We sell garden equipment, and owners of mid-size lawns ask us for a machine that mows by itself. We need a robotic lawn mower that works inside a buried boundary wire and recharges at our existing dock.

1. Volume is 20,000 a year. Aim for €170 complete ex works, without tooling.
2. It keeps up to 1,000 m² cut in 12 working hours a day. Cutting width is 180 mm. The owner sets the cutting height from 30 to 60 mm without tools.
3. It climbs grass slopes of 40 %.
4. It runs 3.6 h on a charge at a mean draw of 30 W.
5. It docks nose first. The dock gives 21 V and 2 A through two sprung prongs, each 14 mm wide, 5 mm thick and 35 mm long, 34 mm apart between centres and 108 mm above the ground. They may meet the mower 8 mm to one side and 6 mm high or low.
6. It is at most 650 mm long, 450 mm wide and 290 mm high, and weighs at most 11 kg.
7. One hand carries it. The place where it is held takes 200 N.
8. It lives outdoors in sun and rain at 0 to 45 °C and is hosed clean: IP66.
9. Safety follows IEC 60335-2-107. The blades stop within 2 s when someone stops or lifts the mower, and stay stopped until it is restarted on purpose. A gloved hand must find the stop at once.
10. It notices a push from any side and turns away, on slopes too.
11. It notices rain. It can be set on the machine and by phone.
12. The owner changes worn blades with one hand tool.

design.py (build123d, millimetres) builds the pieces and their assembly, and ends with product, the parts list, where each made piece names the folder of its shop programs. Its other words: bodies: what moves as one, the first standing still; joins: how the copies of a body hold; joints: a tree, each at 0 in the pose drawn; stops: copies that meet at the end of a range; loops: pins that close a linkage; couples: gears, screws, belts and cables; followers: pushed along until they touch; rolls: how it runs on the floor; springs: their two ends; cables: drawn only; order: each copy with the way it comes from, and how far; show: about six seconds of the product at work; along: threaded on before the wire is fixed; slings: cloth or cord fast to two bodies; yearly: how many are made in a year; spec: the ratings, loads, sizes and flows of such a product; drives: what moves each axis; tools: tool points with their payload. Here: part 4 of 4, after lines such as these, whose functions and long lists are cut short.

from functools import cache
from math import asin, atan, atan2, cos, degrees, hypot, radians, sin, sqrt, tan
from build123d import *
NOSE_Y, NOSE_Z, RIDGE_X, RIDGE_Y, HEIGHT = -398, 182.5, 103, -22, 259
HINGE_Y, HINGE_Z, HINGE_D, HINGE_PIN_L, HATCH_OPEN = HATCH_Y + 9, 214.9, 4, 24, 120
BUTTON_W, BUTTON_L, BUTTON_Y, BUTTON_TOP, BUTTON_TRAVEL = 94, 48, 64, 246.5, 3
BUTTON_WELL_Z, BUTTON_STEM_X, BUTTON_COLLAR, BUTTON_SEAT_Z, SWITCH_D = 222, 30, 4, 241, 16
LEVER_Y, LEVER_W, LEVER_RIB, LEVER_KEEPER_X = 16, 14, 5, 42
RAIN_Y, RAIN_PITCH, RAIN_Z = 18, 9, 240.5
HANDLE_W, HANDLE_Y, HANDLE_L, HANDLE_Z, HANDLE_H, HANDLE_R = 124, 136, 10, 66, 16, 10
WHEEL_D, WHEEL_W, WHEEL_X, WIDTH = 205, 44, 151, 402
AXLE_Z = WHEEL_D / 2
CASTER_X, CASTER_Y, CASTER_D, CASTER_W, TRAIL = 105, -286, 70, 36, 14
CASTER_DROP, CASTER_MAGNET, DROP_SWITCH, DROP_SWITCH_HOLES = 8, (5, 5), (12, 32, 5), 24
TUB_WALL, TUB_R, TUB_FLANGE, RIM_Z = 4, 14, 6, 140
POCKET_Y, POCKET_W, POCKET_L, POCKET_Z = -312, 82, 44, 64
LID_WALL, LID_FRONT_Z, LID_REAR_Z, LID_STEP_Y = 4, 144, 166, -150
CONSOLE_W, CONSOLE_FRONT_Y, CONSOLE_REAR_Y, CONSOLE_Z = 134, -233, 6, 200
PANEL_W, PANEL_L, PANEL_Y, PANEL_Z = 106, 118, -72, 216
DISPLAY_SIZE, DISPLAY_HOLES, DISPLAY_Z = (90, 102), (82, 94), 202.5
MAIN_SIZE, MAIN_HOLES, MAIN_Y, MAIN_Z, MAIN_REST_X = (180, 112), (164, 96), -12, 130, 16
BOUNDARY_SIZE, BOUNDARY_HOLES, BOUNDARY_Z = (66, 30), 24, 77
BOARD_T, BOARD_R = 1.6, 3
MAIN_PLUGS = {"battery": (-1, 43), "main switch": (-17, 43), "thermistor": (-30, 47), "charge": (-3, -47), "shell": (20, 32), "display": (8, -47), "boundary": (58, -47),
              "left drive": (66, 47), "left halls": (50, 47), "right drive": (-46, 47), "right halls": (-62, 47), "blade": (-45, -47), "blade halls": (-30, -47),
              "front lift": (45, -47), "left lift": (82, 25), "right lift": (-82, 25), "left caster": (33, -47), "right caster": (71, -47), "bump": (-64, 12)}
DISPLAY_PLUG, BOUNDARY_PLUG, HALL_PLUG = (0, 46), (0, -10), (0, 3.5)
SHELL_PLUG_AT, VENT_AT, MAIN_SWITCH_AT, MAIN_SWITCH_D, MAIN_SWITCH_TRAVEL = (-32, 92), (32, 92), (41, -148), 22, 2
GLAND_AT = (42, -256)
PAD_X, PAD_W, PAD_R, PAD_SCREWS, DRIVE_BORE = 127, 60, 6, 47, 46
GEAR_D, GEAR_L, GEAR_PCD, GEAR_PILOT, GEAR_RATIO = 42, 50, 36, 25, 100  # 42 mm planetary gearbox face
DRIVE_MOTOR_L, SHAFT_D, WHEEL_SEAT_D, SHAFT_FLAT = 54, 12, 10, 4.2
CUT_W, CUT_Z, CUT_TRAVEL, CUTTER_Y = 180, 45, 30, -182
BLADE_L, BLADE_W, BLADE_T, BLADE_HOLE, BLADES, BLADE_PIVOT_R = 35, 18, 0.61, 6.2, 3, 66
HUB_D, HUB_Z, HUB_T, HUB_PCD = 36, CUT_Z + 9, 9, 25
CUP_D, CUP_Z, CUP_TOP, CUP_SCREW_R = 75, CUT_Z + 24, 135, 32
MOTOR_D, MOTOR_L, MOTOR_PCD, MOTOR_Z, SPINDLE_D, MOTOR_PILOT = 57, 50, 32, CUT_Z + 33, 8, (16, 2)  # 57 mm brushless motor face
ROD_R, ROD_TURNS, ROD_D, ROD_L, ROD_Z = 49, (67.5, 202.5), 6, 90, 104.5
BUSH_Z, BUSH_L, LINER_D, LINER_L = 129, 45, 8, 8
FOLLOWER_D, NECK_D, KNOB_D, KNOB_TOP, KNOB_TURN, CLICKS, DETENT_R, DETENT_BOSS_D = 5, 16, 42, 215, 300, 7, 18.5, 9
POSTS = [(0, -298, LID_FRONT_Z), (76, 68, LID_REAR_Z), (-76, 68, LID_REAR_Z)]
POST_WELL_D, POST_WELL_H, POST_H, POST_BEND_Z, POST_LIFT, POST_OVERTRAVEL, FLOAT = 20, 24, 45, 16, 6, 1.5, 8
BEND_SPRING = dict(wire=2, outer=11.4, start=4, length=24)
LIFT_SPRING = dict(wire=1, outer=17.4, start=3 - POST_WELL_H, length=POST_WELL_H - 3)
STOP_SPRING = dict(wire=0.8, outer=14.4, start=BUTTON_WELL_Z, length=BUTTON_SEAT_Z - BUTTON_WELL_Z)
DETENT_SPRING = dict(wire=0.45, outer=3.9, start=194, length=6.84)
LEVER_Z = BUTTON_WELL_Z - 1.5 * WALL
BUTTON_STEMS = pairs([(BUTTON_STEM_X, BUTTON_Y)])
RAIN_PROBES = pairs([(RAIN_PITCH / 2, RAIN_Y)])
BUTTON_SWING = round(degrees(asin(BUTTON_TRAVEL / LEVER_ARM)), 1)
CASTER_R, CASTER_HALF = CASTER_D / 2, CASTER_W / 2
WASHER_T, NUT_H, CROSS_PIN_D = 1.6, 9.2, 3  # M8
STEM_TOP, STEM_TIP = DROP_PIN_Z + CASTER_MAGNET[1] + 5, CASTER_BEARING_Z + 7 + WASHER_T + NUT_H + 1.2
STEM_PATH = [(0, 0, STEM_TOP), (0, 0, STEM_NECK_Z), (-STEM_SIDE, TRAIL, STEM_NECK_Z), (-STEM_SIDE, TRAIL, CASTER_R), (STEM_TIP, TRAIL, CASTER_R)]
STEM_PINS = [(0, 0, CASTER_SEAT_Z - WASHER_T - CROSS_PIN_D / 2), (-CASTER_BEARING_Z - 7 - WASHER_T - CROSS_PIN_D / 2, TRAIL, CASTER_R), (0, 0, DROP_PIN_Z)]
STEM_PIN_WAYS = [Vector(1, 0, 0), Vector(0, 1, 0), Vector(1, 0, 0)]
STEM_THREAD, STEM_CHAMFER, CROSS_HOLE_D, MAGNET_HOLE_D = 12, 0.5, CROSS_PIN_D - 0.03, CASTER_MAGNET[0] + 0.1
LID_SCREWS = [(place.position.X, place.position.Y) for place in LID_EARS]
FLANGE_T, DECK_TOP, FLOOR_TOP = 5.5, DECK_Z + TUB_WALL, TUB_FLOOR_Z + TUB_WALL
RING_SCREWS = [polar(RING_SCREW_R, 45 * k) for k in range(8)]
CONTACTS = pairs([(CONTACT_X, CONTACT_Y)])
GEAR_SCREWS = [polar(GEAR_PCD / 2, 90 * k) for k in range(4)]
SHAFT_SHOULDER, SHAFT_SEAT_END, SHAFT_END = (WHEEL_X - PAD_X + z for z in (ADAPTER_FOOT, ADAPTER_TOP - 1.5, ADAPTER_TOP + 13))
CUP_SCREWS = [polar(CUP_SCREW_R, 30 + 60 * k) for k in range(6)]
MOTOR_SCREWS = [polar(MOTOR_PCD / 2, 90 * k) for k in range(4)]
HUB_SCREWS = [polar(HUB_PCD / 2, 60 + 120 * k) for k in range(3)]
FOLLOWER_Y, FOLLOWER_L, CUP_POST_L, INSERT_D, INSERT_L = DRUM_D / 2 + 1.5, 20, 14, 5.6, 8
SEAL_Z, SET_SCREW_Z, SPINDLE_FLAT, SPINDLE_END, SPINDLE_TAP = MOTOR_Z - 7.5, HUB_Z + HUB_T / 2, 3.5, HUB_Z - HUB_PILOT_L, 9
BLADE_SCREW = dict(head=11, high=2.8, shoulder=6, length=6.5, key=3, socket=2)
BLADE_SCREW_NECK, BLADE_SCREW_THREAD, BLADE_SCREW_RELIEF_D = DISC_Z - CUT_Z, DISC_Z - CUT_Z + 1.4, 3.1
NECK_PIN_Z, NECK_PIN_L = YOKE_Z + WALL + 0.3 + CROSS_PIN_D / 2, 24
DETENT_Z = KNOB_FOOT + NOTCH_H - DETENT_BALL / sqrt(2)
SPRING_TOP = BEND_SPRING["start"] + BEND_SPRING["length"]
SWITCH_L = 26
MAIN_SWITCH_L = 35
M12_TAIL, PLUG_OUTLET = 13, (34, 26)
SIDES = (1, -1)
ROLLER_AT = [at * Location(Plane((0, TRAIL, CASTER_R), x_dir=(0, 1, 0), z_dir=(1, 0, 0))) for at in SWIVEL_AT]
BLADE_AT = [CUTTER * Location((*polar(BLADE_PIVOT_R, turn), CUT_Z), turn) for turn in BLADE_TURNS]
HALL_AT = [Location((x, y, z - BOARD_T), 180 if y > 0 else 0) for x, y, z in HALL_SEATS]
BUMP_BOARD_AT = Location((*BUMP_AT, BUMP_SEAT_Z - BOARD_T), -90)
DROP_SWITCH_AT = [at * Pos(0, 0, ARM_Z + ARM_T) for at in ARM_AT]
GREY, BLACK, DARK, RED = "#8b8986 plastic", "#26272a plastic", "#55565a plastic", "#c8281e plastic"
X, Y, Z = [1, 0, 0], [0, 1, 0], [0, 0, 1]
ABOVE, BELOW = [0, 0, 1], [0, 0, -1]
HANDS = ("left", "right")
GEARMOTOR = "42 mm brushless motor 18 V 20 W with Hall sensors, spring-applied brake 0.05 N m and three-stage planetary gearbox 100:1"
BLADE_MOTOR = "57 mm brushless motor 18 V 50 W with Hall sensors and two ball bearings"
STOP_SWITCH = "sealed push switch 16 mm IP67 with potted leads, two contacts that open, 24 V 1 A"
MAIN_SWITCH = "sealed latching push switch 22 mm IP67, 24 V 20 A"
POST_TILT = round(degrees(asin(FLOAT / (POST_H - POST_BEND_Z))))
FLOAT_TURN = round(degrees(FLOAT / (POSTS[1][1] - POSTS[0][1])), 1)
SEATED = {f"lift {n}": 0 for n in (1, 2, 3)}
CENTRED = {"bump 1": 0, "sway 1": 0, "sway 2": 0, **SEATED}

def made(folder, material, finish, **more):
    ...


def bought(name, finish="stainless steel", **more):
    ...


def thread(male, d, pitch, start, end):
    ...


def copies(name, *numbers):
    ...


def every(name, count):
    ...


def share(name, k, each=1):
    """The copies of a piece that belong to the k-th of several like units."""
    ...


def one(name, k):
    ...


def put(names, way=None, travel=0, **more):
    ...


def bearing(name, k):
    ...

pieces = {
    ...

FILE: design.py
    "Caster stem": made("caster_stem", "stainless steel 304", "blackened steel", threads=[thread(True, 8, 1.25, STEM_PATH[-1], (STEM_TIP - STEM_THREAD, TRAIL, CASTER_R))]),
    "Swivel spacer": made("swivel_spacer", "stainless steel 304", "stainless steel"),
    "Caster spacer": made("caster_spacer", "stainless steel 304", "stainless steel"),
    "Caster outer half": made("caster_outer_half", "PA6", BLACK),
    "Caster inner half": made("caster_inner_half", "PA6", BLACK),
    "Motor cup": made("motor_cup", "PA6-GF30", BLACK),
    "Height drum": made("height_drum", "acetal (POM)", "white plastic"),
    "Drum yoke": made("drum_yoke", "PA6-GF30", BLACK),
    "Knob": made("knob", "acetal (POM)", DARK),
    "Bellows": made("bellows", "rubber EPDM", "black rubber"),
    "Bellows ring": made("bellows_ring", "PP-GF30", BLACK),
    "Shield": made("shield", "PP-GF30", BLACK),
    "Disc hub": made("disc_hub", "aluminium 6061-T6", "aluminium", threads=[
        *(thread(False, 4, 0.7, (x, y, 0), (x, y, HUB_T)) for x, y in HUB_SCREWS), thread(False, 4, 0.7, (HUB_D / 2, 0, HUB_T / 2), (SPINDLE_D / 2, 0, HUB_T / 2))]),
    "Blade disc": made("blade_disc", "PA6-GF30", BLACK),
    "Blade": made("blade", "stainless steel 420", "stainless steel"),
    "Blade screw": made("blade_screw", "stainless steel 304", "stainless steel", threads=[thread(True, 4, 0.7, (0, 0, BLADE_SCREW_THREAD), (0, 0, BLADE_SCREW_NECK + BLADE_SCREW["length"]))]),  # with a nylon locking patch on its thread
    "Plunger": made("plunger", "PA6", "white plastic"),
    "Post cap": made("post_cap", "acetal (POM)", BLACK),
    "Ball head": made("ball_head", "acetal (POM)", "white plastic"),
    "Post boot": made("post_boot", "rubber EPDM", "black rubber"),
    "Post socket": made("post_socket", "TPE", "black rubber"),  # 40 Shore D
    "Bend spring": made("bend_spring", "stainless steel 304", "stainless steel"),
    "Lift spring": made("lift_spring", "stainless steel 304", "stainless steel"),
    "Stop spring": made("stop_spring", "stainless steel 304", "stainless steel"),
    "Detent spring": made("detent_spring", "stainless steel 304", "stainless steel"),
    "Drive motor": bought(GEARMOTOR, "steel", grams=390),
    "Drive rotor": bought(GEARMOTOR, "steel", grams=85),
    "Gearbox": bought(GEARMOTOR, "blackened steel", grams=215, threads=[thread(False, 3, 0.5, (x, y, 0), (x, y, -8)) for x, y in GEAR_SCREWS]),
    "Gearbox output": bought(GEARMOTOR, "steel", grams=220, threads=[thread(True, 8, 1.25, (0, 0, SHAFT_END), (0, 0, SHAFT_SEAT_END + 0.5))]),
    "Blade motor": bought(BLADE_MOTOR, "zinc steel", grams=430, threads=[thread(False, 5, 0.8, (x, y, MOTOR_Z), (x, y, MOTOR_Z + 9)) for x, y in MOTOR_SCREWS]),
    "Blade rotor": bought(BLADE_MOTOR, "steel", grams=135, threads=[thread(False, 4, 0.7, (0, 0, SPINDLE_END), (0, 0, SPINDLE_END + SPINDLE_TAP))]),
    "Battery": bought("lithium-ion pack 18 V (21 V full) 6 Ah, ten 18650 cells 5S2P, with protection board and thermistor", "#2468c8 plastic", grams=650),
    "LCD": bought("graphic LCD module 128 x 64, 3.3 V, SPI", "#6f9a80 plastic", grams=22),
    "Stop switch": bought(STOP_SWITCH, BLACK, grams=9, threads=[thread(True, SWITCH_D, 1, (0, 0, 0), (0, 0, -12))]),
    "Stop plunger": bought(STOP_SWITCH, RED, grams=1),
    "Switch nut": bought("panel nut M16 x 1", "nickel", grams=2, threads=[thread(False, SWITCH_D, 1, (0, 0, 0), (0, 0, 3))]),
    "Main switch": bought(MAIN_SWITCH, BLACK, grams=30, threads=[thread(True, MAIN_SWITCH_D, 1, (0, 0, 0), (0, 0, -14))]),
    "Main switch button": bought(MAIN_SWITCH, "stainless steel", grams=5),
    "Main switch nut": bought("panel nut M22 x 1", "nickel", grams=4, threads=[thread(False, MAIN_SWITCH_D, 1, (0, 0, 0), (0, 0, 3))]),
    "Seal cord": bought("closed-cell EPDM sponge cord 4 mm, joined to a ring", "black rubber", material="foam", grams=8),
    "Wheel oil seal": bought("radial shaft seal 12 x 24 x 5", "black rubber", material="rubber NBR", grams=3),
    "Spindle seal": bought("radial shaft seal 8 x 16 x 5", "black rubber", material="rubber NBR", grams=2),
    "Shell socket": bought("M12 panel socket, 8 poles, IP67, M16 x 1.5 with sealing ring and leads", "nickel", grams=16,
                           threads=[thread(True, 16, 1.5, (0, 0, 0), (0, 0, -M12_TAIL)), thread(True, 12, 1, (0, 0, 14), (0, 0, 5))]),
    "Shell plug": bought("M12 angled plug, 8 poles, IP67, field wireable, with screw terminals and a three-hole cable seal", BLACK, grams=26, threads=[thread(False, 12, 1, (0, 0, 7), (0, 0, 14))]),
    "Shell socket nut": bought("ISO4035 M16x1.5", "nickel"),
    "Vent": bought("pressure vent M12 x 1.5 with membrane and sealing ring, IP67", BLACK, material="PA6", grams=2, threads=[thread(True, 12, 1.5, (0, 0, 0), (0, 0, -10))]),
    **{name: bought("ISO4035 M12x1.5", "nickel") for name in ("Vent nut", "Gland nut")},
    "Gland": bought("GLAND M12", BLACK),
    "Drop switch": bought("potted Hall switch 32 x 12 x 5 with a 3-core lead, 3 to 24 V, open drain, on at 20 mT, IP67", BLACK, grams=4),
    "Bush liner": bought(f"self-lubricating polymer plain bearing {ROD_D} x {LINER_D} x {LINER_L}", "#e8e0b0 plastic", material="acetal (POM)", grams=0.3),
    "Wheel washer": bought("large washer ISO 7093 M8", material="stainless steel 304", grams=6),
    "Spindle washer": bought("large washer ISO 7093 M4", material="stainless steel 304", grams=1),
    "Sealing washer": bought("bonded sealing washer M5, 5.7 x 10 x 1", material="stainless steel 304", grams=0.4),
    # the grooved pins are drawn without their three ridges
    **{name: bought(f"grooved pin ISO 8741 {d} x {length}", material="stainless steel 304", grams=grams) for name, d, length, grams in (("Hinge pin", HINGE_D, HINGE_PIN_L, 2.4), ("Follower pin", FOLLOWER_D, FOLLOWER_L, 3.1), ("Neck pin", CROSS_PIN_D, NECK_PIN_L, 1.3))},
    "Contact terminal": bought("ring terminal M3", "tin", material="copper", grams=0.5),
    "Probe terminal": bought("ring terminal M3", "tin", material="copper", grams=0.5),
    **{f"{where} bearing {part} ring": bought(f"sealed ball bearing {size}-2RS", "steel", material="bearing steel", grams=grams)
       for where, size in (("Wheel", 6901), ("Swivel", 608), ("Caster", 608)) for part, grams in (("outer", 8.5), ("inner", 3))},
    **{name: bought(f"ORING {size}", "black rubber") for name, size in (("Motor O-ring", "43x2.5"), ("Neck O-ring", "16x2"), ("Post O-ring", "22x1.5"), ("Stud O-ring", "4x1.5"), ("Gearbox O-ring", "3x1"))},
    **{name: bought(f"MAGNET {size}", "nickel") for name, size in (("Lift magnet", "5x10"), ("Bump magnet", "10x5"), ("Catch magnet", "6x3"), ("Caster magnet", "5x5"))},
    "Blade insert": bought("knurled heat-set insert M4, 8 long, for a 5.6 hole", "brass", material="brass C360", grams=1, threads=[thread(False, 4, 0.7, (0, 0, 0), (0, 0, INSERT_L))]),
    "Contact stud": bought("ISO7045 M3x12", "brass", material="brass C260"),
    "Caster nut": bought("ISO7040 M8", "blackened steel"),
    **{name: bought(size) for size, names in {
        "TAPPING 4.2x16": ("Lid screw", "End cap screw", "Ring screw", "Bracket screw", "Bumper screw", "Skirt screw", "Trim screw", "Tail screw", "Hook screw", "Button screw"),
        "TAPPING 2.9x13": ("Shield screw", "Post screw", "Drop switch screw"),
        "TAPPING 2.9x9.5": ("Caster screw", "Knob screw", "Main board screw", "Boundary board screw", "Hall board screw", "Bump board screw", "Display board screw", "Keeper screw", "Socket screw"),
        "ISO4762 M3x10": ("Gearbox screw",), "ISO7380 M5x10": ("Motor screw",), "ISO7380 M4x10": ("Disc screw",), "ISO7380 M4x8": ("Spindle screw",), "ISO4026 M4x10": ("Hub set screw",),
        "ISO7045 M3x10": ("Rain probe",), "ISO10511 M3": ("Contact nut", "Probe nut"), "DIN137 M3": ("Contact wave washer",),
        "ISO7040 M8": ("Wheel nut",), "ISO7089 M8": ("Swivel washer", "Caster washer"),
        "ISO2338 6x90": ("Guide rod",), "ISO2338 3x14": ("Caster cross pin",), "BALL 4": ("Detent ball",),
    }.items() for name in names},
}

bodies = {
    "chassis": ["Tub-1"],
    "carriage": ["Motor cup-1", "Spindle seal-1", "Motor O-ring-1", "Blade motor-1", "Shield-1", *every("Bush liner", 2), *every("Sealing washer", 4), *every("Motor screw", 4), *every("Follower pin", 2), *every("Shield screw", len(CUP_SCREWS))],
    "disc": ["Blade rotor-1", "Disc hub-1", "Hub set screw-1", "Spindle washer-1", "Spindle screw-1", "Blade disc-1", *every("Disc screw", 3), *every("Blade insert", BLADES), *every("Blade screw", BLADES)],
    "knob": ["Knob-1", "Height drum-1", "Neck pin-1", "Knob screw-1"],
    "detent": ["Detent ball-1"],
    "shell": ["Shell-1", "Bumper-1", "Skirt-1", "Left arch trim-1", "Right arch trim-1", "Tail panel-1", "Bump magnet-1", "Catch magnet-1", "Stop switch-1", "Switch nut-1",
              *(copy for name, count in (("Post socket", 3), ("Socket screw", 6), ("Bumper screw", 6), ("Skirt screw", 4), ("Trim screw", 6), ("Tail screw", 4), ("Hinge keeper", 4), ("Keeper screw", 8),
                                         ("Shell hook", 2), ("Hook screw", 4), ("Rain probe", 2), ("Probe terminal", 2), ("Probe nut", 2), ("Stop spring", 2)) for copy in every(name, count))],
    "hatch": ["Hatch-1", "Catch magnet-2", *every("Hinge pin", 2)],
    "switch": ["Stop plunger-1"],
    "main switch": ["Main switch button-1"],
    "button": ["Stop button-1", "Stop lever-1", *every("Button screw", 2)],
    **{f"blade {k + 1}": [one("Blade", k)] for k in range(BLADES)},
}
joins = [
    ["Window-1", "Lid-1", "glue"], ["LCD-1", "Display board-1", "solder"], ["Spindle seal-1", "Motor cup-1", "press"],
    *([one("Contact stud", k), one("Charging contact", k), "solder"] for k in range(2)), ["Battery pad-1", "Battery-1", "glue"],
    ["Bump magnet-1", "Shell-1", "glue"], ["Catch magnet-1", "Shell-1", "glue"], ["Catch magnet-2", "Hatch-1", "glue"],
    *([copy, host, "press"] for name, count, host in (("Swivel bearing outer ring", 4, "Tub-1"), ("Follower pin", 2, "Motor cup-1"), ("Bush liner", 2, "Motor cup-1"), ("Neck pin", 1, "Height drum-1"), ("Hinge pin", 2, "Hatch-1")) for copy in every(name, count)),
    *([copy, "Blade disc-1", "press"] for copy in every("Blade insert", BLADES)),  # set in with heat, and drawn without the knurl that melts in
    # locked threads: the blade screws by their nylon patch, all else that spins or shakes by threadlocker
    *([one("Blade screw", k), one("Blade insert", k), "glue"] for k in range(BLADES)), *([copy, "Disc hub-1", "glue"] for copy in (*every("Disc screw", 3), "Hub set screw-1")),
    ["Spindle screw-1", "Blade rotor-1", "glue"], *([copy, "Blade motor-1", "glue"] for copy in every("Motor screw", 4)),
    *([copy, one("Gearbox", k), "glue"] for k in range(2) for copy in share("Gearbox screw", k, 4)),
]
joints = [
    {"name": "knob", "type": "hinge", "on": "chassis", "moves": "knob", "at": [0, CUTTER_Y, CONSOLE_Z], "axis": Z, "range": [-KNOB_TURN / 2, KNOB_TURN / 2], "holds_by": ["Detent ball-1", "Knob-1"]},
    {"name": "detent", "type": "slide", "on": "chassis", "moves": "detent", "at": [0, CUTTER_Y + DETENT_R, DETENT_Z], "axis": Z, "range": [-1.1, 0]},
    {"name": "main switch", "type": "slide", "on": "chassis", "moves": "main switch", "at": [*MAIN_SWITCH_AT, CONSOLE_Z], "axis": Z, "range": [0, MAIN_SWITCH_TRAVEL], "holds_by": ["Main switch-1", "Main switch button-1"]},
    {"name": "height", "type": "slide", "on": "chassis", "moves": "carriage", "at": [0, CUTTER_Y, CUP_TOP], "axis": Z, "range": [-CUT_TRAVEL / 2, CUT_TRAVEL / 2]},
    {"name": "spindle", "type": "hinge", "on": "carriage", "moves": "disc", "at": [0, CUTTER_Y, MOTOR_Z], "axis": Z},
    *({"name": f"blade {k + 1}", "type": "hinge", "on": "disc", "moves": f"blade {k + 1}", "at": list(at.position), "axis": Z} for k, at in enumerate(BLADE_AT)),
]
stops = [
    *({"joint": "knob", "at": side * KNOB_TURN / 2, "between": ["Knob-1", "Lid-1"]} for side in SIDES),
    {"joint": "height", "at": -CUT_TRAVEL / 2, "between": ["Motor cup-1", "Tub-1"]},
    {"joint": "height", "at": CUT_TRAVEL / 2, "between": ["Motor cup-1", "Drum yoke-1"]},
    {"joint": "hatch", "at": 0, "between": ["Hatch-1", "Shell-1"]},
    {"joint": "hatch", "at": HATCH_OPEN, "between": ["Hatch-1", "Shell-1"]},
    {"joint": "stop", "at": -BUTTON_SWING, "between": ["Stop button-1", "Shell-1"]},
    {"joint": "stop", "at": 0, "between": ["Stop lever-1", "Shell-1"]},
]
followers = [
    {"joint": "height", "between": ["Follower pin-2", "Height drum-1"], "toward": -1},  # the lower pin also drives the cup down
    {"joint": "detent", "between": ["Detent ball-1", "Knob-1"], "toward": 1},
    {"joint": "switch", "between": ["Stop plunger-1", "Stop button-1"], "toward": 1},
]
drives = [{"joint": "spindle", "by": ["Blade motor-1", "Blade rotor-1"], "rated": 0.15, "peak": 0.3, "speed": 3100 * 6}]
springs = [
    {"copy": "Detent spring-1", "from": ["chassis", [0, CUTTER_Y + DETENT_R, DETENT_SPRING["start"]]], "to": ["detent", [0, CUTTER_Y + DETENT_R, DETENT_SPRING["start"] + DETENT_SPRING["length"]]]},
    *({"copy": one("Stop spring", k), "from": ["shell", [x, y, BUTTON_WELL_Z]], "to": ["button", [x, y, BUTTON_WELL_Z + STOP_SPRING["length"]]]} for k, (x, y) in enumerate(BUTTON_STEMS)),
]
couples, loops, slings = [], [], [["Bellows-1", "chassis", "carriage"]]  # bellows and boots fold, and stop nothing

for k, (side, hand) in enumerate(zip(SIDES, HANDS)):
    axle, swivel = [side * PAD_X, 0, AXLE_Z], [side * CASTER_X, CASTER_Y, RIM_Z]
    bodies[f"{hand} wheel"] = [*(one(name, k) for name in ("Wheel", "Tyre", "Hubcap", "Swirl trim", "Wheel adapter", "Wheel washer", "Wheel nut", "Gearbox output")), *share("Wheel bearing inner ring", k, 2)]
    bodies[f"{hand} rotor"] = [one("Drive rotor", k)]
    bodies[f"{hand} swivel"] = [one("Swivel spacer", k), one("Swivel washer", 2 * k + 1), *share("Swivel bearing inner ring", k, 2)]
    bodies[f"{hand} caster"] = [*(one(name, k) for name in ("Caster stem", "Caster magnet", "Caster nut", "Caster spacer")), one("Swivel washer", 2 * k),
                                *share("Caster cross pin", k, len(STEM_PINS)), *share("Caster bearing inner ring", k, 2), *share("Caster washer", k, 2)]
    bodies[f"{hand} caster wheel"] = [one("Caster outer half", k), one("Caster inner half", k), *share("Caster screw", k, 3), *share("Caster bearing outer ring", k, 2)]
    joins += [[one("Swirl trim", k), one("Hubcap", k), "weld"],  # ultrasonic, at its five pegs
              [one("Wheel", k), one("Wheel adapter", k), "overmould"], [one("Tyre", k), one("Wheel", k), "overmould"], [one("Hubcap", k), one("Wheel", k), "snap"], [one("Wheel oil seal", k), one("End cap", k), "press"],
              *([copy, one("End cap", k), "press"] for copy in share("Wheel bearing outer ring", k, 2)),
              *([copy, one("Gearbox output", k), "glue"] for copy in share("Wheel bearing inner ring", k, 2)),  # retaining compound
              *([copy, one("Caster stem", k), "press"] for copy in share("Caster cross pin", k, len(STEM_PINS))), [one("Caster magnet", k), one("Caster stem", k), "glue"],
              *([copy, one(f"Caster {half} half", k), "press"] for copy, half in zip(share("Caster bearing outer ring", k, 2), ("inner", "outer")))]
    joints += [{"name": f"{hand} wheel", "type": "hinge", "on": "chassis", "moves": f"{hand} wheel", "at": axle, "axis": X},
               {"name": f"{hand} rotor", "type": "hinge", "on": "chassis", "moves": f"{hand} rotor", "at": axle, "axis": X},
               {"name": f"{hand} swivel", "type": "hinge", "on": "chassis", "moves": f"{hand} swivel", "at": swivel, "axis": Z},
               {"name": f"{hand} drop", "type": "slide", "on": f"{hand} swivel", "moves": f"{hand} caster", "at": swivel, "axis": Z, "range": [-CASTER_DROP, 0], "holds_by": "load", "lifted": True},
               {"name": f"{hand} caster wheel", "type": "hinge", "on": f"{hand} caster", "moves": f"{hand} caster wheel", "at": list(ROLLER_AT[k].position), "axis": X}]
    stops += [{"joint": f"{hand} drop", "at": -CASTER_DROP, "between": [one("Caster cross pin", 3 * k + 2), one("Swivel washer", 2 * k + 1)]},
              {"joint": f"{hand} drop", "at": 0, "between": [one("Swivel washer", 2 * k), one("Swivel bearing inner ring", 2 * k)]}]
    couples.append({"follows": f"{hand} rotor", "drive": f"{hand} wheel", "ratio": GEAR_RATIO, "between": [one("Drive rotor", k), one("Gearbox output", k)], "unit": True})
    drives.append({"joint": f"{hand} wheel", "by": [one("Drive motor", k), one("Drive rotor", k)], "rated": 4, "peak": 7, "speed": 196})

for k, (x, y, z) in enumerate(POSTS):
    n = k + 1
    # the spring is pressed on the plunger too, and bends along its length
    bend = {"type": "hinge", "at": [x, y, z + POST_BEND_Z], "range": [-POST_TILT, POST_TILT], "flexes": one("Bend spring", k), "after": SEATED}
    bodies[f"plunger {n}"], bodies[f"spring {n}"], bodies[f"post {n}"] = [one("Plunger", k), one("Lift magnet", k)], [one("Bend spring", k)], [one("Ball head", k)]
    joins += [[one("Lift magnet", k), one("Plunger", k), "glue"], [one("Bend spring", k), one("Ball head", k), "press"]]
    joints += [{"name": f"lift {n}", "type": "slide", "on": "chassis", "moves": f"plunger {n}", "at": [x, y, z], "axis": Z, "range": [0, POST_LIFT]},
               {"name": f"sway {n}", "on": f"plunger {n}", "moves": f"spring {n}", "axis": Y, **bend},
               {"name": f"bump {n}", "on": f"spring {n}", "moves": f"post {n}", "axis": X, **bend}]
    stops += [{"joint": f"lift {n}", "at": 0, "between": [one("Plunger", k), "Lid-1"]}, {"joint": f"lift {n}", "at": POST_LIFT, "between": [one("Shell hook", int(x < 0)), "Tub-1"]}]
    springs += [{"copy": one("Lift spring", k), "from": ["chassis", [x, y, z]], "to": [f"plunger {n}", [x, y, z + LIFT_SPRING["start"]]]},
                {"copy": one("Bend spring", k), "from": [f"plunger {n}", [x, y, z + BEND_SPRING["start"]]], "to": [f"post {n}", [x, y, z + SPRING_TOP]]}]
    slings.append([one("Post boot", k), "chassis", f"post {n}"])
    if k:
        loops.append({"between": [f"post {n}", "shell"], "at": [x, y, z + POST_H], "axis": Z, "type": "ball"})

joints += [
    # each ball head snaps into its socket
    {"name": "float", "type": "ball", "on": "post 1", "moves": "shell", "at": [*POSTS[0][:2], POSTS[0][2] + POST_H], "axis": Z,
     "range": {"tilt": [-POST_TILT, POST_TILT], "lean": [-POST_TILT, POST_TILT], "turn": [-FLOAT_TURN, FLOAT_TURN]}},
    {"name": "hatch", "type": "hinge", "on": "shell", "moves": "hatch", "at": [0, HINGE_Y, HINGE_Z], "axis": X, "range": [0, HATCH_OPEN], "holds_by": "hand"},  # magnets keep it shut, its weight past centre open
    {"name": "stop", "type": "hinge", "on": "shell", "moves": "button", "at": [0, LEVER_Y, LEVER_Z], "axis": X, "range": [-BUTTON_SWING, 0]},
    {"name": "switch", "type": "slide", "on": "shell", "moves": "switch", "at": [0, BUTTON_Y, BUTTON_WELL_Z], "axis": Z, "range": [-BUTTON_TRAVEL - 0.5, 0]},
]

order = [
    put("Tub-1"),
    put(every("Guide rod", 2), ABOVE, 40),
    *(put(bearing("Swivel", k), BELOW, 20) for k in (0, 2)), put(every("Swivel spacer", 2), ABOVE, 35), *(put(bearing("Swivel", k), ABOVE, 20) for k in (1, 3)),
    {"group": "cutter", "steps": [put("Motor cup-1"), put("Bush liner-1", BELOW, 15), put("Bush liner-2", ABOVE, 15), put("Spindle seal-1", ABOVE, 110), put("Motor O-ring-1", ABOVE, 110), put(["Blade motor-1", "Blade rotor-1"], ABOVE, 135),
                                  put(every("Sealing washer", 4), BELOW, 30), put(every("Motor screw", 4), BELOW, 30)]},
    put("@cutter", ABOVE, 140),
    {"group": "drum", "steps": [put("Height drum-1"), put("Drum yoke-1", ABOVE, 25), put("Neck pin-1", X, 25)]},
    put("@drum", ABOVE, 55),
    put(every("Follower pin", 2), Y, 25),
    put("Bellows-1", BELOW, 60), put("Bellows ring-1", BELOW, 60), put(every("Ring screw", len(RING_SCREWS)), BELOW, 30),
    put("Disc hub-1", BELOW, 25), put("Spindle washer-1", BELOW, 10), put("Spindle screw-1", BELOW, 15), put("Hub set screw-1", X, 20),
    put("Shield-1", BELOW, 35), put(every("Shield screw", len(CUP_SCREWS)), BELOW, 25),
    {"group": "disc", "steps": [put("Blade disc-1"), put(every("Blade insert", BLADES), BELOW, 10)]},
    put("@disc", BELOW, 20), put(every("Disc screw", 3), BELOW, 20), put(every("Blade", BLADES), BELOW, 10), put(every("Blade screw", BLADES), BELOW, 15),
]

for k, (side, hand) in enumerate(zip(SIDES, HANDS)):
    out, back = [side, 0, 0], [-side, 0, 0]
    order += [
        {"group": f"{hand} drive", "steps": [
            put(one("End cap", k)), put(bearing("Wheel", 2 * k), back, 15), put(bearing("Wheel", 2 * k + 1), out, 20), put(one("Wheel oil seal", k), out, 15), put(one("Drive gasket", k), back, 10),
            put(share("Gearbox O-ring", k, 4), back, 10), put([one(name, k) for name in ("Gearbox", "Gearbox output", "Drive motor", "Drive rotor")], back, 80), put(share("Gearbox screw", k, 4), out, 40)]},
        put(f"@{hand} drive", out, 145), put(share("End cap screw", k, 4), out, 40),
        {"group": f"{hand} caster wheel", "steps": [
            put(one("Caster outer half", k)), put(one("Caster inner half", k), [-1, 0, 0], 10), put(share("Caster screw", k, 3), [-1, 0, 0], 30),
            put(bearing("Caster", 2 * k), [-1, 0, 0], 20), put(one("Caster spacer", k), X, 30), put(bearing("Caster", 2 * k + 1), X, 20)]},
        {"group": f"{hand} caster", "steps": [
            put(one("Caster stem", k)), put(one("Caster magnet", k), ABOVE, 10), *(put(copy, list(way), 15) for copy, way in zip(share("Caster cross pin", k, 3), STEM_PIN_WAYS[:2])),
            put(one("Caster washer", 2 * k), X, 40), put(f"@{hand} caster wheel", X, 50), put(one("Caster washer", 2 * k + 1), X, 15), put(one("Caster nut", k), X, 15), put(one("Swivel washer", 2 * k), ABOVE, 60)]},
        put(f"@{hand} caster", BELOW, 65), put(one("Swivel washer", 2 * k + 1), ABOVE, 25), put(one("Caster cross pin", 3 * k + 2), out, 15)]
order += [
    *({"group": f"contact {k + 1}", "steps": [put(one("Charging contact", k)), put(one("Contact stud", k), BELOW, 15), put(one("Stud O-ring", k), ABOVE, 15)]} for k in range(2)),
    *(put(f"@contact {k + 1}", BELOW, 15) for k in range(2)), *(put(every(name, 2), ABOVE, 40) for name in ("Contact terminal", "Contact wave washer", "Contact nut")),
    put("Boundary board-1", ABOVE, 70), put(every("Boundary board screw", 2), ABOVE, 75),
    put("Battery-1", ABOVE, 95), put("Battery pad-1", ABOVE, 25), put("Battery bracket-1", ABOVE, 30), put(every("Bracket screw", 2), ABOVE, 35),
    put("Main board-1", ABOVE, 20), put(every("Main board screw", 4), ABOVE, 25),
    put("Seal cord-1", ABOVE, 10),
    {"group": "lid", "steps": [
        put("Lid-1"), put("Window-1", ABOVE, 10), put("Keymat-1", BELOW, 85),
        {"group": "display", "steps": [put("Display board-1"), put("LCD-1", ABOVE, 10)]}, put("@display", BELOW, 80), put(every("Display board screw", 4), BELOW, 80),
        put(every("Hall board", 3), BELOW, 15), put(every("Hall board screw", 6), BELOW, 20), put("Bump board-1", BELOW, 30), put(every("Bump board screw", 2), BELOW, 35),
        put(every("Gland", 2), ABOVE, 15), put(every("Gland nut", 2), BELOW, 15), put(every("Drop switch", 2), ABOVE, 10), put(every("Drop switch screw", 4), ABOVE, 20),
        put(["Shell socket-1", "Vent-1"], ABOVE, 20), put(["Shell socket nut-1", "Vent nut-1"], BELOW, 35),
        put(["Main switch-1", "Main switch button-1"], ABOVE, 40), put("Main switch nut-1", BELOW, 70),
        *({"group": f"plunger {k + 1}", "steps": [put(one("Plunger", k)), put(one("Lift magnet", k), BELOW, 15)]} for k in range(3)),
        *(put(f"@plunger {k + 1}", ABOVE, 30) for k in range(3)),
        put(every("Lift spring", 3), ABOVE, 40), put(every("Post O-ring", 3), ABOVE, 20), put(every("Post cap", 3), ABOVE, 35), put(every("Post screw", 6), ABOVE, 25),
        put(every("Bend spring", 3), ABOVE, 12), put(every("Ball head", 3), ABOVE, 12), put(every("Post boot", 3), ABOVE, 50)]},
    put("@lid", ABOVE, 100), put(every("Lid screw", len(LID_SCREWS)), ABOVE, 25),
    put("Neck O-ring-1", ABOVE, 15), put("Detent spring-1", ABOVE, 15), put("Detent ball-1", ABOVE, 10), put("Knob-1", ABOVE, 15), put("Knob screw-1", ABOVE, 20),
]
for k, (side, hand) in enumerate(zip(SIDES, HANDS)):
    out = [side, 0, 0]
    order += [
        {"group": f"{hand} wheel", "steps": [put(one("Wheel adapter", k)), put(one("Wheel", k), out, 35), put(one("Tyre", k), in_place="poured")]},  # each is injected over the one before
        put(f"@{hand} wheel", out, 50), put(one("Wheel washer", k), out, 20), put(one("Wheel nut", k), out, 20),
        {"group": f"{hand} hubcap", "steps": [put(one("Hubcap", k)), put(one("Swirl trim", k), out, 10)]}, put(f"@{hand} hubcap", out, 25)]
order += [
    {"group": "shell", "steps": [
        put("Shell-1"), put(every("Post socket", 3), BELOW, 20), put(every("Socket screw", 6), BELOW, 20), put("Bump magnet-1", BELOW, 10), put("Catch magnet-1", ABOVE, 10),
        {"group": "hatch", "steps": [put("Hatch-1"), put("Catch magnet-2", BELOW, 10)]}, put("@hatch", ABOVE, 20),
        put("Hinge pin-1", [-1, 0, 0], 26), put("Hinge pin-2", X, 26), put(every("Hinge keeper", 2), BELOW, 15), put(every("Keeper screw", 4), BELOW, 15),
        put(every("Rain probe", 2), ABOVE, 15), put(every("Probe terminal", 2), BELOW, 10), put(every("Probe nut", 2), BELOW, 10),
        put(["Stop switch-1", "Stop plunger-1"], ABOVE, 45), put("Switch nut-1", BELOW, 30), put(every("Stop spring", 2), ABOVE, 20), put("Stop button-1", ABOVE, 30),
        put("Stop lever-1", BELOW, 25), put(every("Button screw", 2), BELOW, 20), put(copies("Hinge keeper", 3, 4), BELOW, 15), put(copies("Keeper screw", 5, 6, 7, 8), BELOW, 15),
        put("Bumper-1", BELOW, 85), put(every("Bumper screw", 6), BELOW, 100),
        put(["Left arch trim-1", "Right arch trim-1"], [0, 0.3, -1], 30), put(every("Trim screw", 6), BELOW, 25)]},
    put("Shell plug-1", ABOVE, 15),  # it hangs on the shell's cable, and is screwed on while the shell is held above
    put("@shell", ABOVE, 200),
    *(put(one("Shell hook", k), path=[[0, 0, -31], [side * 60, 0, 0]]) for k, side in enumerate(SIDES)), put(every("Hook screw", 4), BELOW, 40),
    put("Skirt-1", BELOW, 110), put(every("Skirt screw", 4), BELOW, 85),
    put("Tail panel-1", [0, 1, -0.4], 120), put(every("Tail screw", 4), BELOW, 25),
]


def cable(d, finish, body, *run):
    """A run of (point, heading) pairs; a body's name among them says that the rest lies on that body."""
    through = []
    for step in run:
        if isinstance(step, str):
            body = step
        else:
            through.append([body, list(step[0]), list(step[1])])
    return {"d": d, "finish": finish, "through": through}


def to_plug(name, start, rise=10, shift=0):
    """The last arch of a cable, which comes level from above start and drops into its socket on the main board."""
    x, y, top = MAIN_PLUGS[name][0] + shift, MAIN_PLUGS[name][1] + MAIN_Y, MAIN_Z + BOARD_T
    back = Vector(start[0] - x, start[1] - y, 0)
    return [((x + back.X, y + back.Y, top + rise + back.length), tuple(-back.normalized())), ((x, y, top + rise), BELOW), ((x, y, top), BELOW)]


def along_tub(name, lane, z):
    """From the nose along the tub's left wall, past the cutter, to a socket on the main board's front edge."""
    x = MAIN_PLUGS[name][0]
    return [((lane - 12, -228, z), (0.3, 1, 0)), ((lane, CUTTER_Y, z), (0.15, 1, 0)), (((lane + x) / 2, -118, z + 14), ((x - lane) / 70, 1, 0.5)), *to_plug(name, (x, -71))]


def up_to_plug(name, x, y, z, rise=10, shift=0):
    """Up behind the main board's rear edge from z, and over into a socket."""
    plug_x, plug_y = MAIN_PLUGS[name][0] + shift, MAIN_PLUGS[name][1] + MAIN_Y
    return [((x, y, z), ABOVE), ((x, y, MAIN_Z + BOARD_T + rise), ABOVE), *to_plug(name, ((x + plug_x) / 2, (y + plug_y) / 2), rise, shift)]


def phase_wire(side, hand, k):
    """One of a wheel motor's three wires, k = -1 the innermost."""
    name, x0 = f"{hand} drive", side * (MOTOR_END_X + 6 + 2.2 * k)
    x = MAIN_PLUGS[name][0] + side * k * VH_PITCH
    return cable(2, "yellow rubber", "chassis", ((x0, GEAR_D / 2 - 0.5, AXLE_Z), TAILWARD), (((x0 + x) / 2, 38 - 2 * k, 107), (side, 0.7, 0.3)), *up_to_plug(name, x, RISER_Y, 126, VH_RISE, side * k * VH_PITCH))


def blade_lead(d, finish, aside, name, rise, shift):
    """From the blade motor out under the drum, with a loop for its travel."""
    x, dx = MAIN_PLUGS[name][0] + shift, aside / sqrt(2)
    return cable(d, finish, "carriage", ((dx - 12, CUTTER_Y + 12 + dx, MOTOR_Z + MOTOR_L - 4), ABOVE), ((dx - 24, CUTTER_Y + 26 + dx, 143), (-0.55, 0.75, 0.35)),
                 "chassis", ((x + 3, -112, 174), (-0.1, 1, 0.2)), *to_plug(name, (x, -76), rise, shift))


def drop_lead(side, at, *inside):
    """From a caster's switch through its gland."""
    (x, y), start = GLAND_AT, (at * Pos(0, -DROP_SWITCH[0] / 2, DROP_SWITCH[2] / 2)).position
    return cable(3.2, "grey rubber", "chassis", (start, (-side * 0.97, 0.23, 0)), ((side * (x + 11), y - 5, 178), (-side, 0.45, 0)), ((side * x, y, LID_FRONT_Z + 22), BELOW), ((side * x, y, RIM_Z - 4), BELOW), *inside)


NOSEWARD, TAILWARD, RISER_Y, MOTOR_END_X = (0, -1, 0), (0, 1, 0), 48.3, PAD_X - GEAR_L - DRIVE_MOTOR_L
VH_PITCH, VH_RISE, XT_PITCH, XT_RISE = 3.96, 17, 5, 19  # JST VH and XT30, mated
HALL_LEADS = [(at * Pos(0, HALL_PLUG[1] + 4, -2.4)).position for at in (*HALL_AT, BUMP_BOARD_AT)]

# Rails: 18 V (15 to 21 V) from the battery through a 15 A blade fuse and the main switch (XT30 plugs, 15 A), 6 A while mowing uphill, 11 A for the seconds of a stall;
#   from there the motor rail through a 16 A relay, and through a 0.5 A resettable fuse the relays' coils and a step-down converter for 3.3 V;
#   21 V, 2 A from the dock through the two contacts, a Schottky diode, a shunt and a MOSFET to the battery's side of the main switch.
#   The controller charges only between 0 and 45 C and ends at the taper current; switched off, the mower is dead on its dock too.
# Each wheel motor (1.4 A, limited to 2.3 A) and the blade motor (3.3 A, limited to 6.6 A) has an MCT8316Z driver (8 A), three 0.75 mm2 wires in a JST VH plug (10 A)
#   and a 5-core lead in a JST PH plug for its Hall sensors, which are the encoders.
#   The wheel motors' leads have two more cores for the brakes' coils. The motor rail feeds these through two transistors that conduct only while the latch below is set,
#   with full voltage to let go and half of it to stay off.
# Stop button: one contact lies in series with both relays' coils, so that pressing it, or a broken or unplugged cable, cuts the motor rail, and the second relay
#   brakes the blade through two 1.5 ohm resistors (6 A, past its driver). A 150 ohm resistor keeps the wheel drivers awake, which short their phases (5.4 A).
#   The other contact clears a latch, as do both casters dropping, or the controller; only a new pulse from the controller, after a key is pressed, sets it again.
#   The switch's 4-core lead and the two rain probes' wires end in the shell's plug.
# The two casters' drop switches, three lift sensors (3-core) and the boundary board's two pickups (4-core) go to the controller's inputs, the three-axis bump sensor to its I2C bus (4-core);
#   the display board with keys and radio is on its serial port (4-core). The tilt sensor and the buzzer are on the main board.
# The leads of lid and shell have loops, so that either can be raised and unplugged. The plugs on the leads are not drawn
cables = [
    *(cable(2.4, finish, "chassis", ((x, 57, 104), NOSEWARD), *up_to_plug("battery", x, RISER_Y, 113, XT_RISE, x - MAIN_PLUGS["battery"][0]))
      for x, finish in ((MAIN_PLUGS["battery"][0] - XT_PITCH / 2, "red rubber"), (MAIN_PLUGS["battery"][0] + XT_PITCH / 2, "black rubber"))),
    cable(2, "white rubber", "chassis", ((MAIN_PLUGS["thermistor"][0], 57, 104), NOSEWARD), *up_to_plug("thermistor", MAIN_PLUGS["thermistor"][0], RISER_Y, 113)),
    *(cable(2.4, "red rubber", "chassis", ((MAIN_SWITCH_AT[0] + x, MAIN_SWITCH_AT[1], CONSOLE_Z - MAIN_SWITCH_L), BELOW), ((42 + x, -139, 156), TAILWARD), ((48 + x, -104, 180), (0, 1, 0.3)),
            ((46 + x, -56, 184), TAILWARD), ((10 + x, -30 + x, 166), (-1, 0.6, -0.4)), ((x - 16, 0, 158), (-0.1, 1, 0)), *to_plug("main switch", (x - 17, 23), XT_RISE, x)) for x in (-XT_PITCH / 2, XT_PITCH / 2)),
    *(phase_wire(side, hand, k) for side, hand in zip(SIDES, HANDS) for k in (-1, 0, 1)),
    *(cable(3.2, "grey rubber", "chassis", ((side * (MOTOR_END_X + 5), 19.3, AXLE_Z - 7), (0, 1, -0.35)), ((side * 38, 43, 92), (side, 0.7, 0)), *up_to_plug(f"{hand} halls", x, 55, 112))
      for side, hand, x in zip(SIDES, HANDS, (54, -62))),
    *(blade_lead(2, "yellow rubber", 2.4 * k - 2, "blade", VH_RISE, k * VH_PITCH) for k in (-1, 0, 1)), blade_lead(3.2, "grey rubber", 4, "blade halls", 10, 0),
    *(cable(2, finish, "chassis", ((x, y + 8, DECK_TOP + 1.4), TAILWARD), *across, ((-46, -284, z), (-0.3, 1, 0)), ((-66, -228, z), (-0.3, 1, 0)), ((-76, CUTTER_Y, z), (-0.1, 1, 0)),
            ((-54, -122, z + 14), (1, 1, 0.4)), ((shift - 14, -96, z + 34), (0.7, 1, 0.7)), *to_plug("charge", (MAIN_PLUGS["charge"][0] + shift, -69), VH_RISE, shift))
      for (x, y), finish, across, z, shift in zip(CONTACTS, ("red rubber", "black rubber"), ([((2, -314, 109), (-1, 0.1, 0)), ((-30, -306, 109), (-1, 0.7, 0.1))], [((-29, -316, 116), (-0.8, 0.6, 0.1))]),
                                                  (114, 117), (VH_PITCH / 2, -VH_PITCH / 2))),
    cable(3.2, "grey rubber", "chassis", ((BOUNDARY_PLUG[0], POCKET_Y + BOUNDARY_PLUG[1], BOUNDARY_Z + BOARD_T), ABOVE), ((0, -322, 100), ABOVE), ((20, -316, 119), (1, 0.5, 0.1)), ((44, -284, 119), (0.3, 1, 0)), *along_tub("boundary", 76, 119)),
    cable(3.2, "grey rubber", "chassis", (HALL_LEADS[0], TAILWARD), ((18, -270, 113), (1, 0.6, 0.1)), *along_tub("front lift", 72, 115)),
    drop_lead(1, DROP_SWITCH_AT[0], ((GLAND_AT[0] + 7, GLAND_AT[1] + 8, 126), (0.7, 0.8, 0)), *along_tub("left caster", 72, 127)),
    drop_lead(-1, DROP_SWITCH_AT[1], ((12 - GLAND_AT[0], GLAND_AT[1] - 4, 122.4), (1, -0.3, 0)), ((30, -262, 122.4), (1, 0.1, 0)), *along_tub("right caster", 80, 123)),
    cable(3.2, "grey rubber", "chassis", (HALL_LEADS[3], X), ((-56, -66, 153), TAILWARD), ((-58, -36, 154), (-0.2, 1, 0)), *to_plug("bump", (-63, -12))),
    *(cable(3.2, "grey rubber", "chassis", (lead, NOSEWARD), ((side * 85, 43, 142), (0.55 * side, -0.7, 0.55)), ((side * 98, 10, 152), NOSEWARD), ((side * 98, -37, 153), NOSEWARD),
            ((side * 86, -49, 154), (-side, 0, 0)), ((side * 74, -37, 155), TAILWARD), *to_plug(f"{hand} lift", (side * 81, 2)))
      for side, hand, lead in zip(SIDES, HANDS, HALL_LEADS[1:])),
    cable(3.2, "grey rubber", "chassis", ((DISPLAY_PLUG[0], PANEL_Y + DISPLAY_PLUG[1], DISPLAY_Z), BELOW), ((0, -26, 194), BELOW), ((0, -38, 182), NOSEWARD), ((0, -100, 182), NOSEWARD),
          ((2, -111, 171), BELOW), ((4, -100, 160), TAILWARD), *to_plug("display", (7, -77))),
    cable(4.5, "black rubber", "chassis", ((*SHELL_PLUG_AT, LID_REAR_Z - M12_TAIL), BELOW), ((-18, 92, 139), X), ((8, 92, 139), X), ((24, 76, 139), NOSEWARD), ((19, 56, 144), (-0.1, -1, 0.8)), *to_plug("shell", (20, 35))),
    *(cable(d, finish, "shell", *start, ((42, 34, 177 + up), (0.4, 1, 0)), ((47, 74, 182 + up), TAILWARD), ((26, 93, 189 + up), (-1, 0.1, 0.15)),
            ((SHELL_PLUG_AT[0] + PLUG_OUTLET[0], SHELL_PLUG_AT[1], LID_REAR_Z + PLUG_OUTLET[1] - 2 + up), (-1, 0, 0))) for d, finish, up, start in (
        (4.5, "black rubber", 0, [((0, BUTTON_Y, BUTTON_WELL_Z - SWITCH_L), BELOW), "chassis", ((-8, 48, 178), (-0.5, -1, -0.1)), ((-10, 30, 176), (0.4, -1, 0)), ((10, 18, 176), X)]),
        *((1.6, "blue rubber", up, [((x, y - 8, RAIN_Z - 7.9), NOSEWARD), ((x, y - 16, 224), BELOW), ((x, 12, 206), (0, 1, -0.4)), "chassis", ((x + 16, 22, 186 + up), (1, 0.1, -0.7))])
          for (x, y), up in zip(RAIN_PROBES, (5.2, 3.4))))),
]

product = {
    "name": "Robotic lawn mower",
    "yearly": 20000,
    "pieces": pieces,
    "bodies": bodies,
    "joins": joins,
    "joints": joints,
    "stops": stops,
    "loops": loops,
    "couples": couples,
    "followers": followers,
    "springs": springs,
    "slings": slings,
    "drives": drives,
    "tools": [{"on": "Blade disc-1", "at": [0, CUTTER_Y, CUT_Z], "payload_kg": 0}],
    "rolls": {"along": [0, -1, 0], "wheels": [*([f"{hand} wheel", one("Tyre", k)] for k, hand in enumerate(HANDS)), *([f"{hand} caster wheel", one("Caster outer half", k)] for k, hand in enumerate(HANDS))]},
    "cables": cables,
    "order": order,
    "show": [
        {"move": {"hatch": 100}, "seconds": 0.7},
        {"move": {"knob": -KNOB_TURN / 2}, "seconds": 0.8},
        {"move": {"hatch": 0}, "seconds": 0.5},
        {"move": {"roll": 600, "spindle": 2160}, "seconds": 1.8, "steady": True},
        {"move": {**CENTRED, "bump 1": -POST_TILT}, "seconds": 0.3},
        {"move": {**CENTRED, "left swivel": 180, "right swivel": -180}, "seconds": 0.5},
        {"move": {"roll": 350, "spindle": 3240}, "seconds": 0.9, "steady": True},
        {"move": {"stop": -BUTTON_SWING}, "seconds": 0.3},
        {"move": {**CENTRED, **dict.fromkeys(SEATED, POST_LIFT), "stop": 0}, "seconds": 0.4},
    ],
    "spec": {"size": [WIDTH, 566, HEIGHT], "grams": 10100, "volts": 21, "watts": 30, "ip": 66, "run_hours": 3.6,
             "loads": [{"on": "Tub-1", "newtons": 200, "way": Z, "at": [0, HANDLE_Y - HANDLE_L / 2, HANDLE_Z]}],  # twice its weight, at the handle
             "work": [{"drive": "knob", "by": "finger", "out": "height", "travel": CUT_TRAVEL, "newtons": 9}]},
}
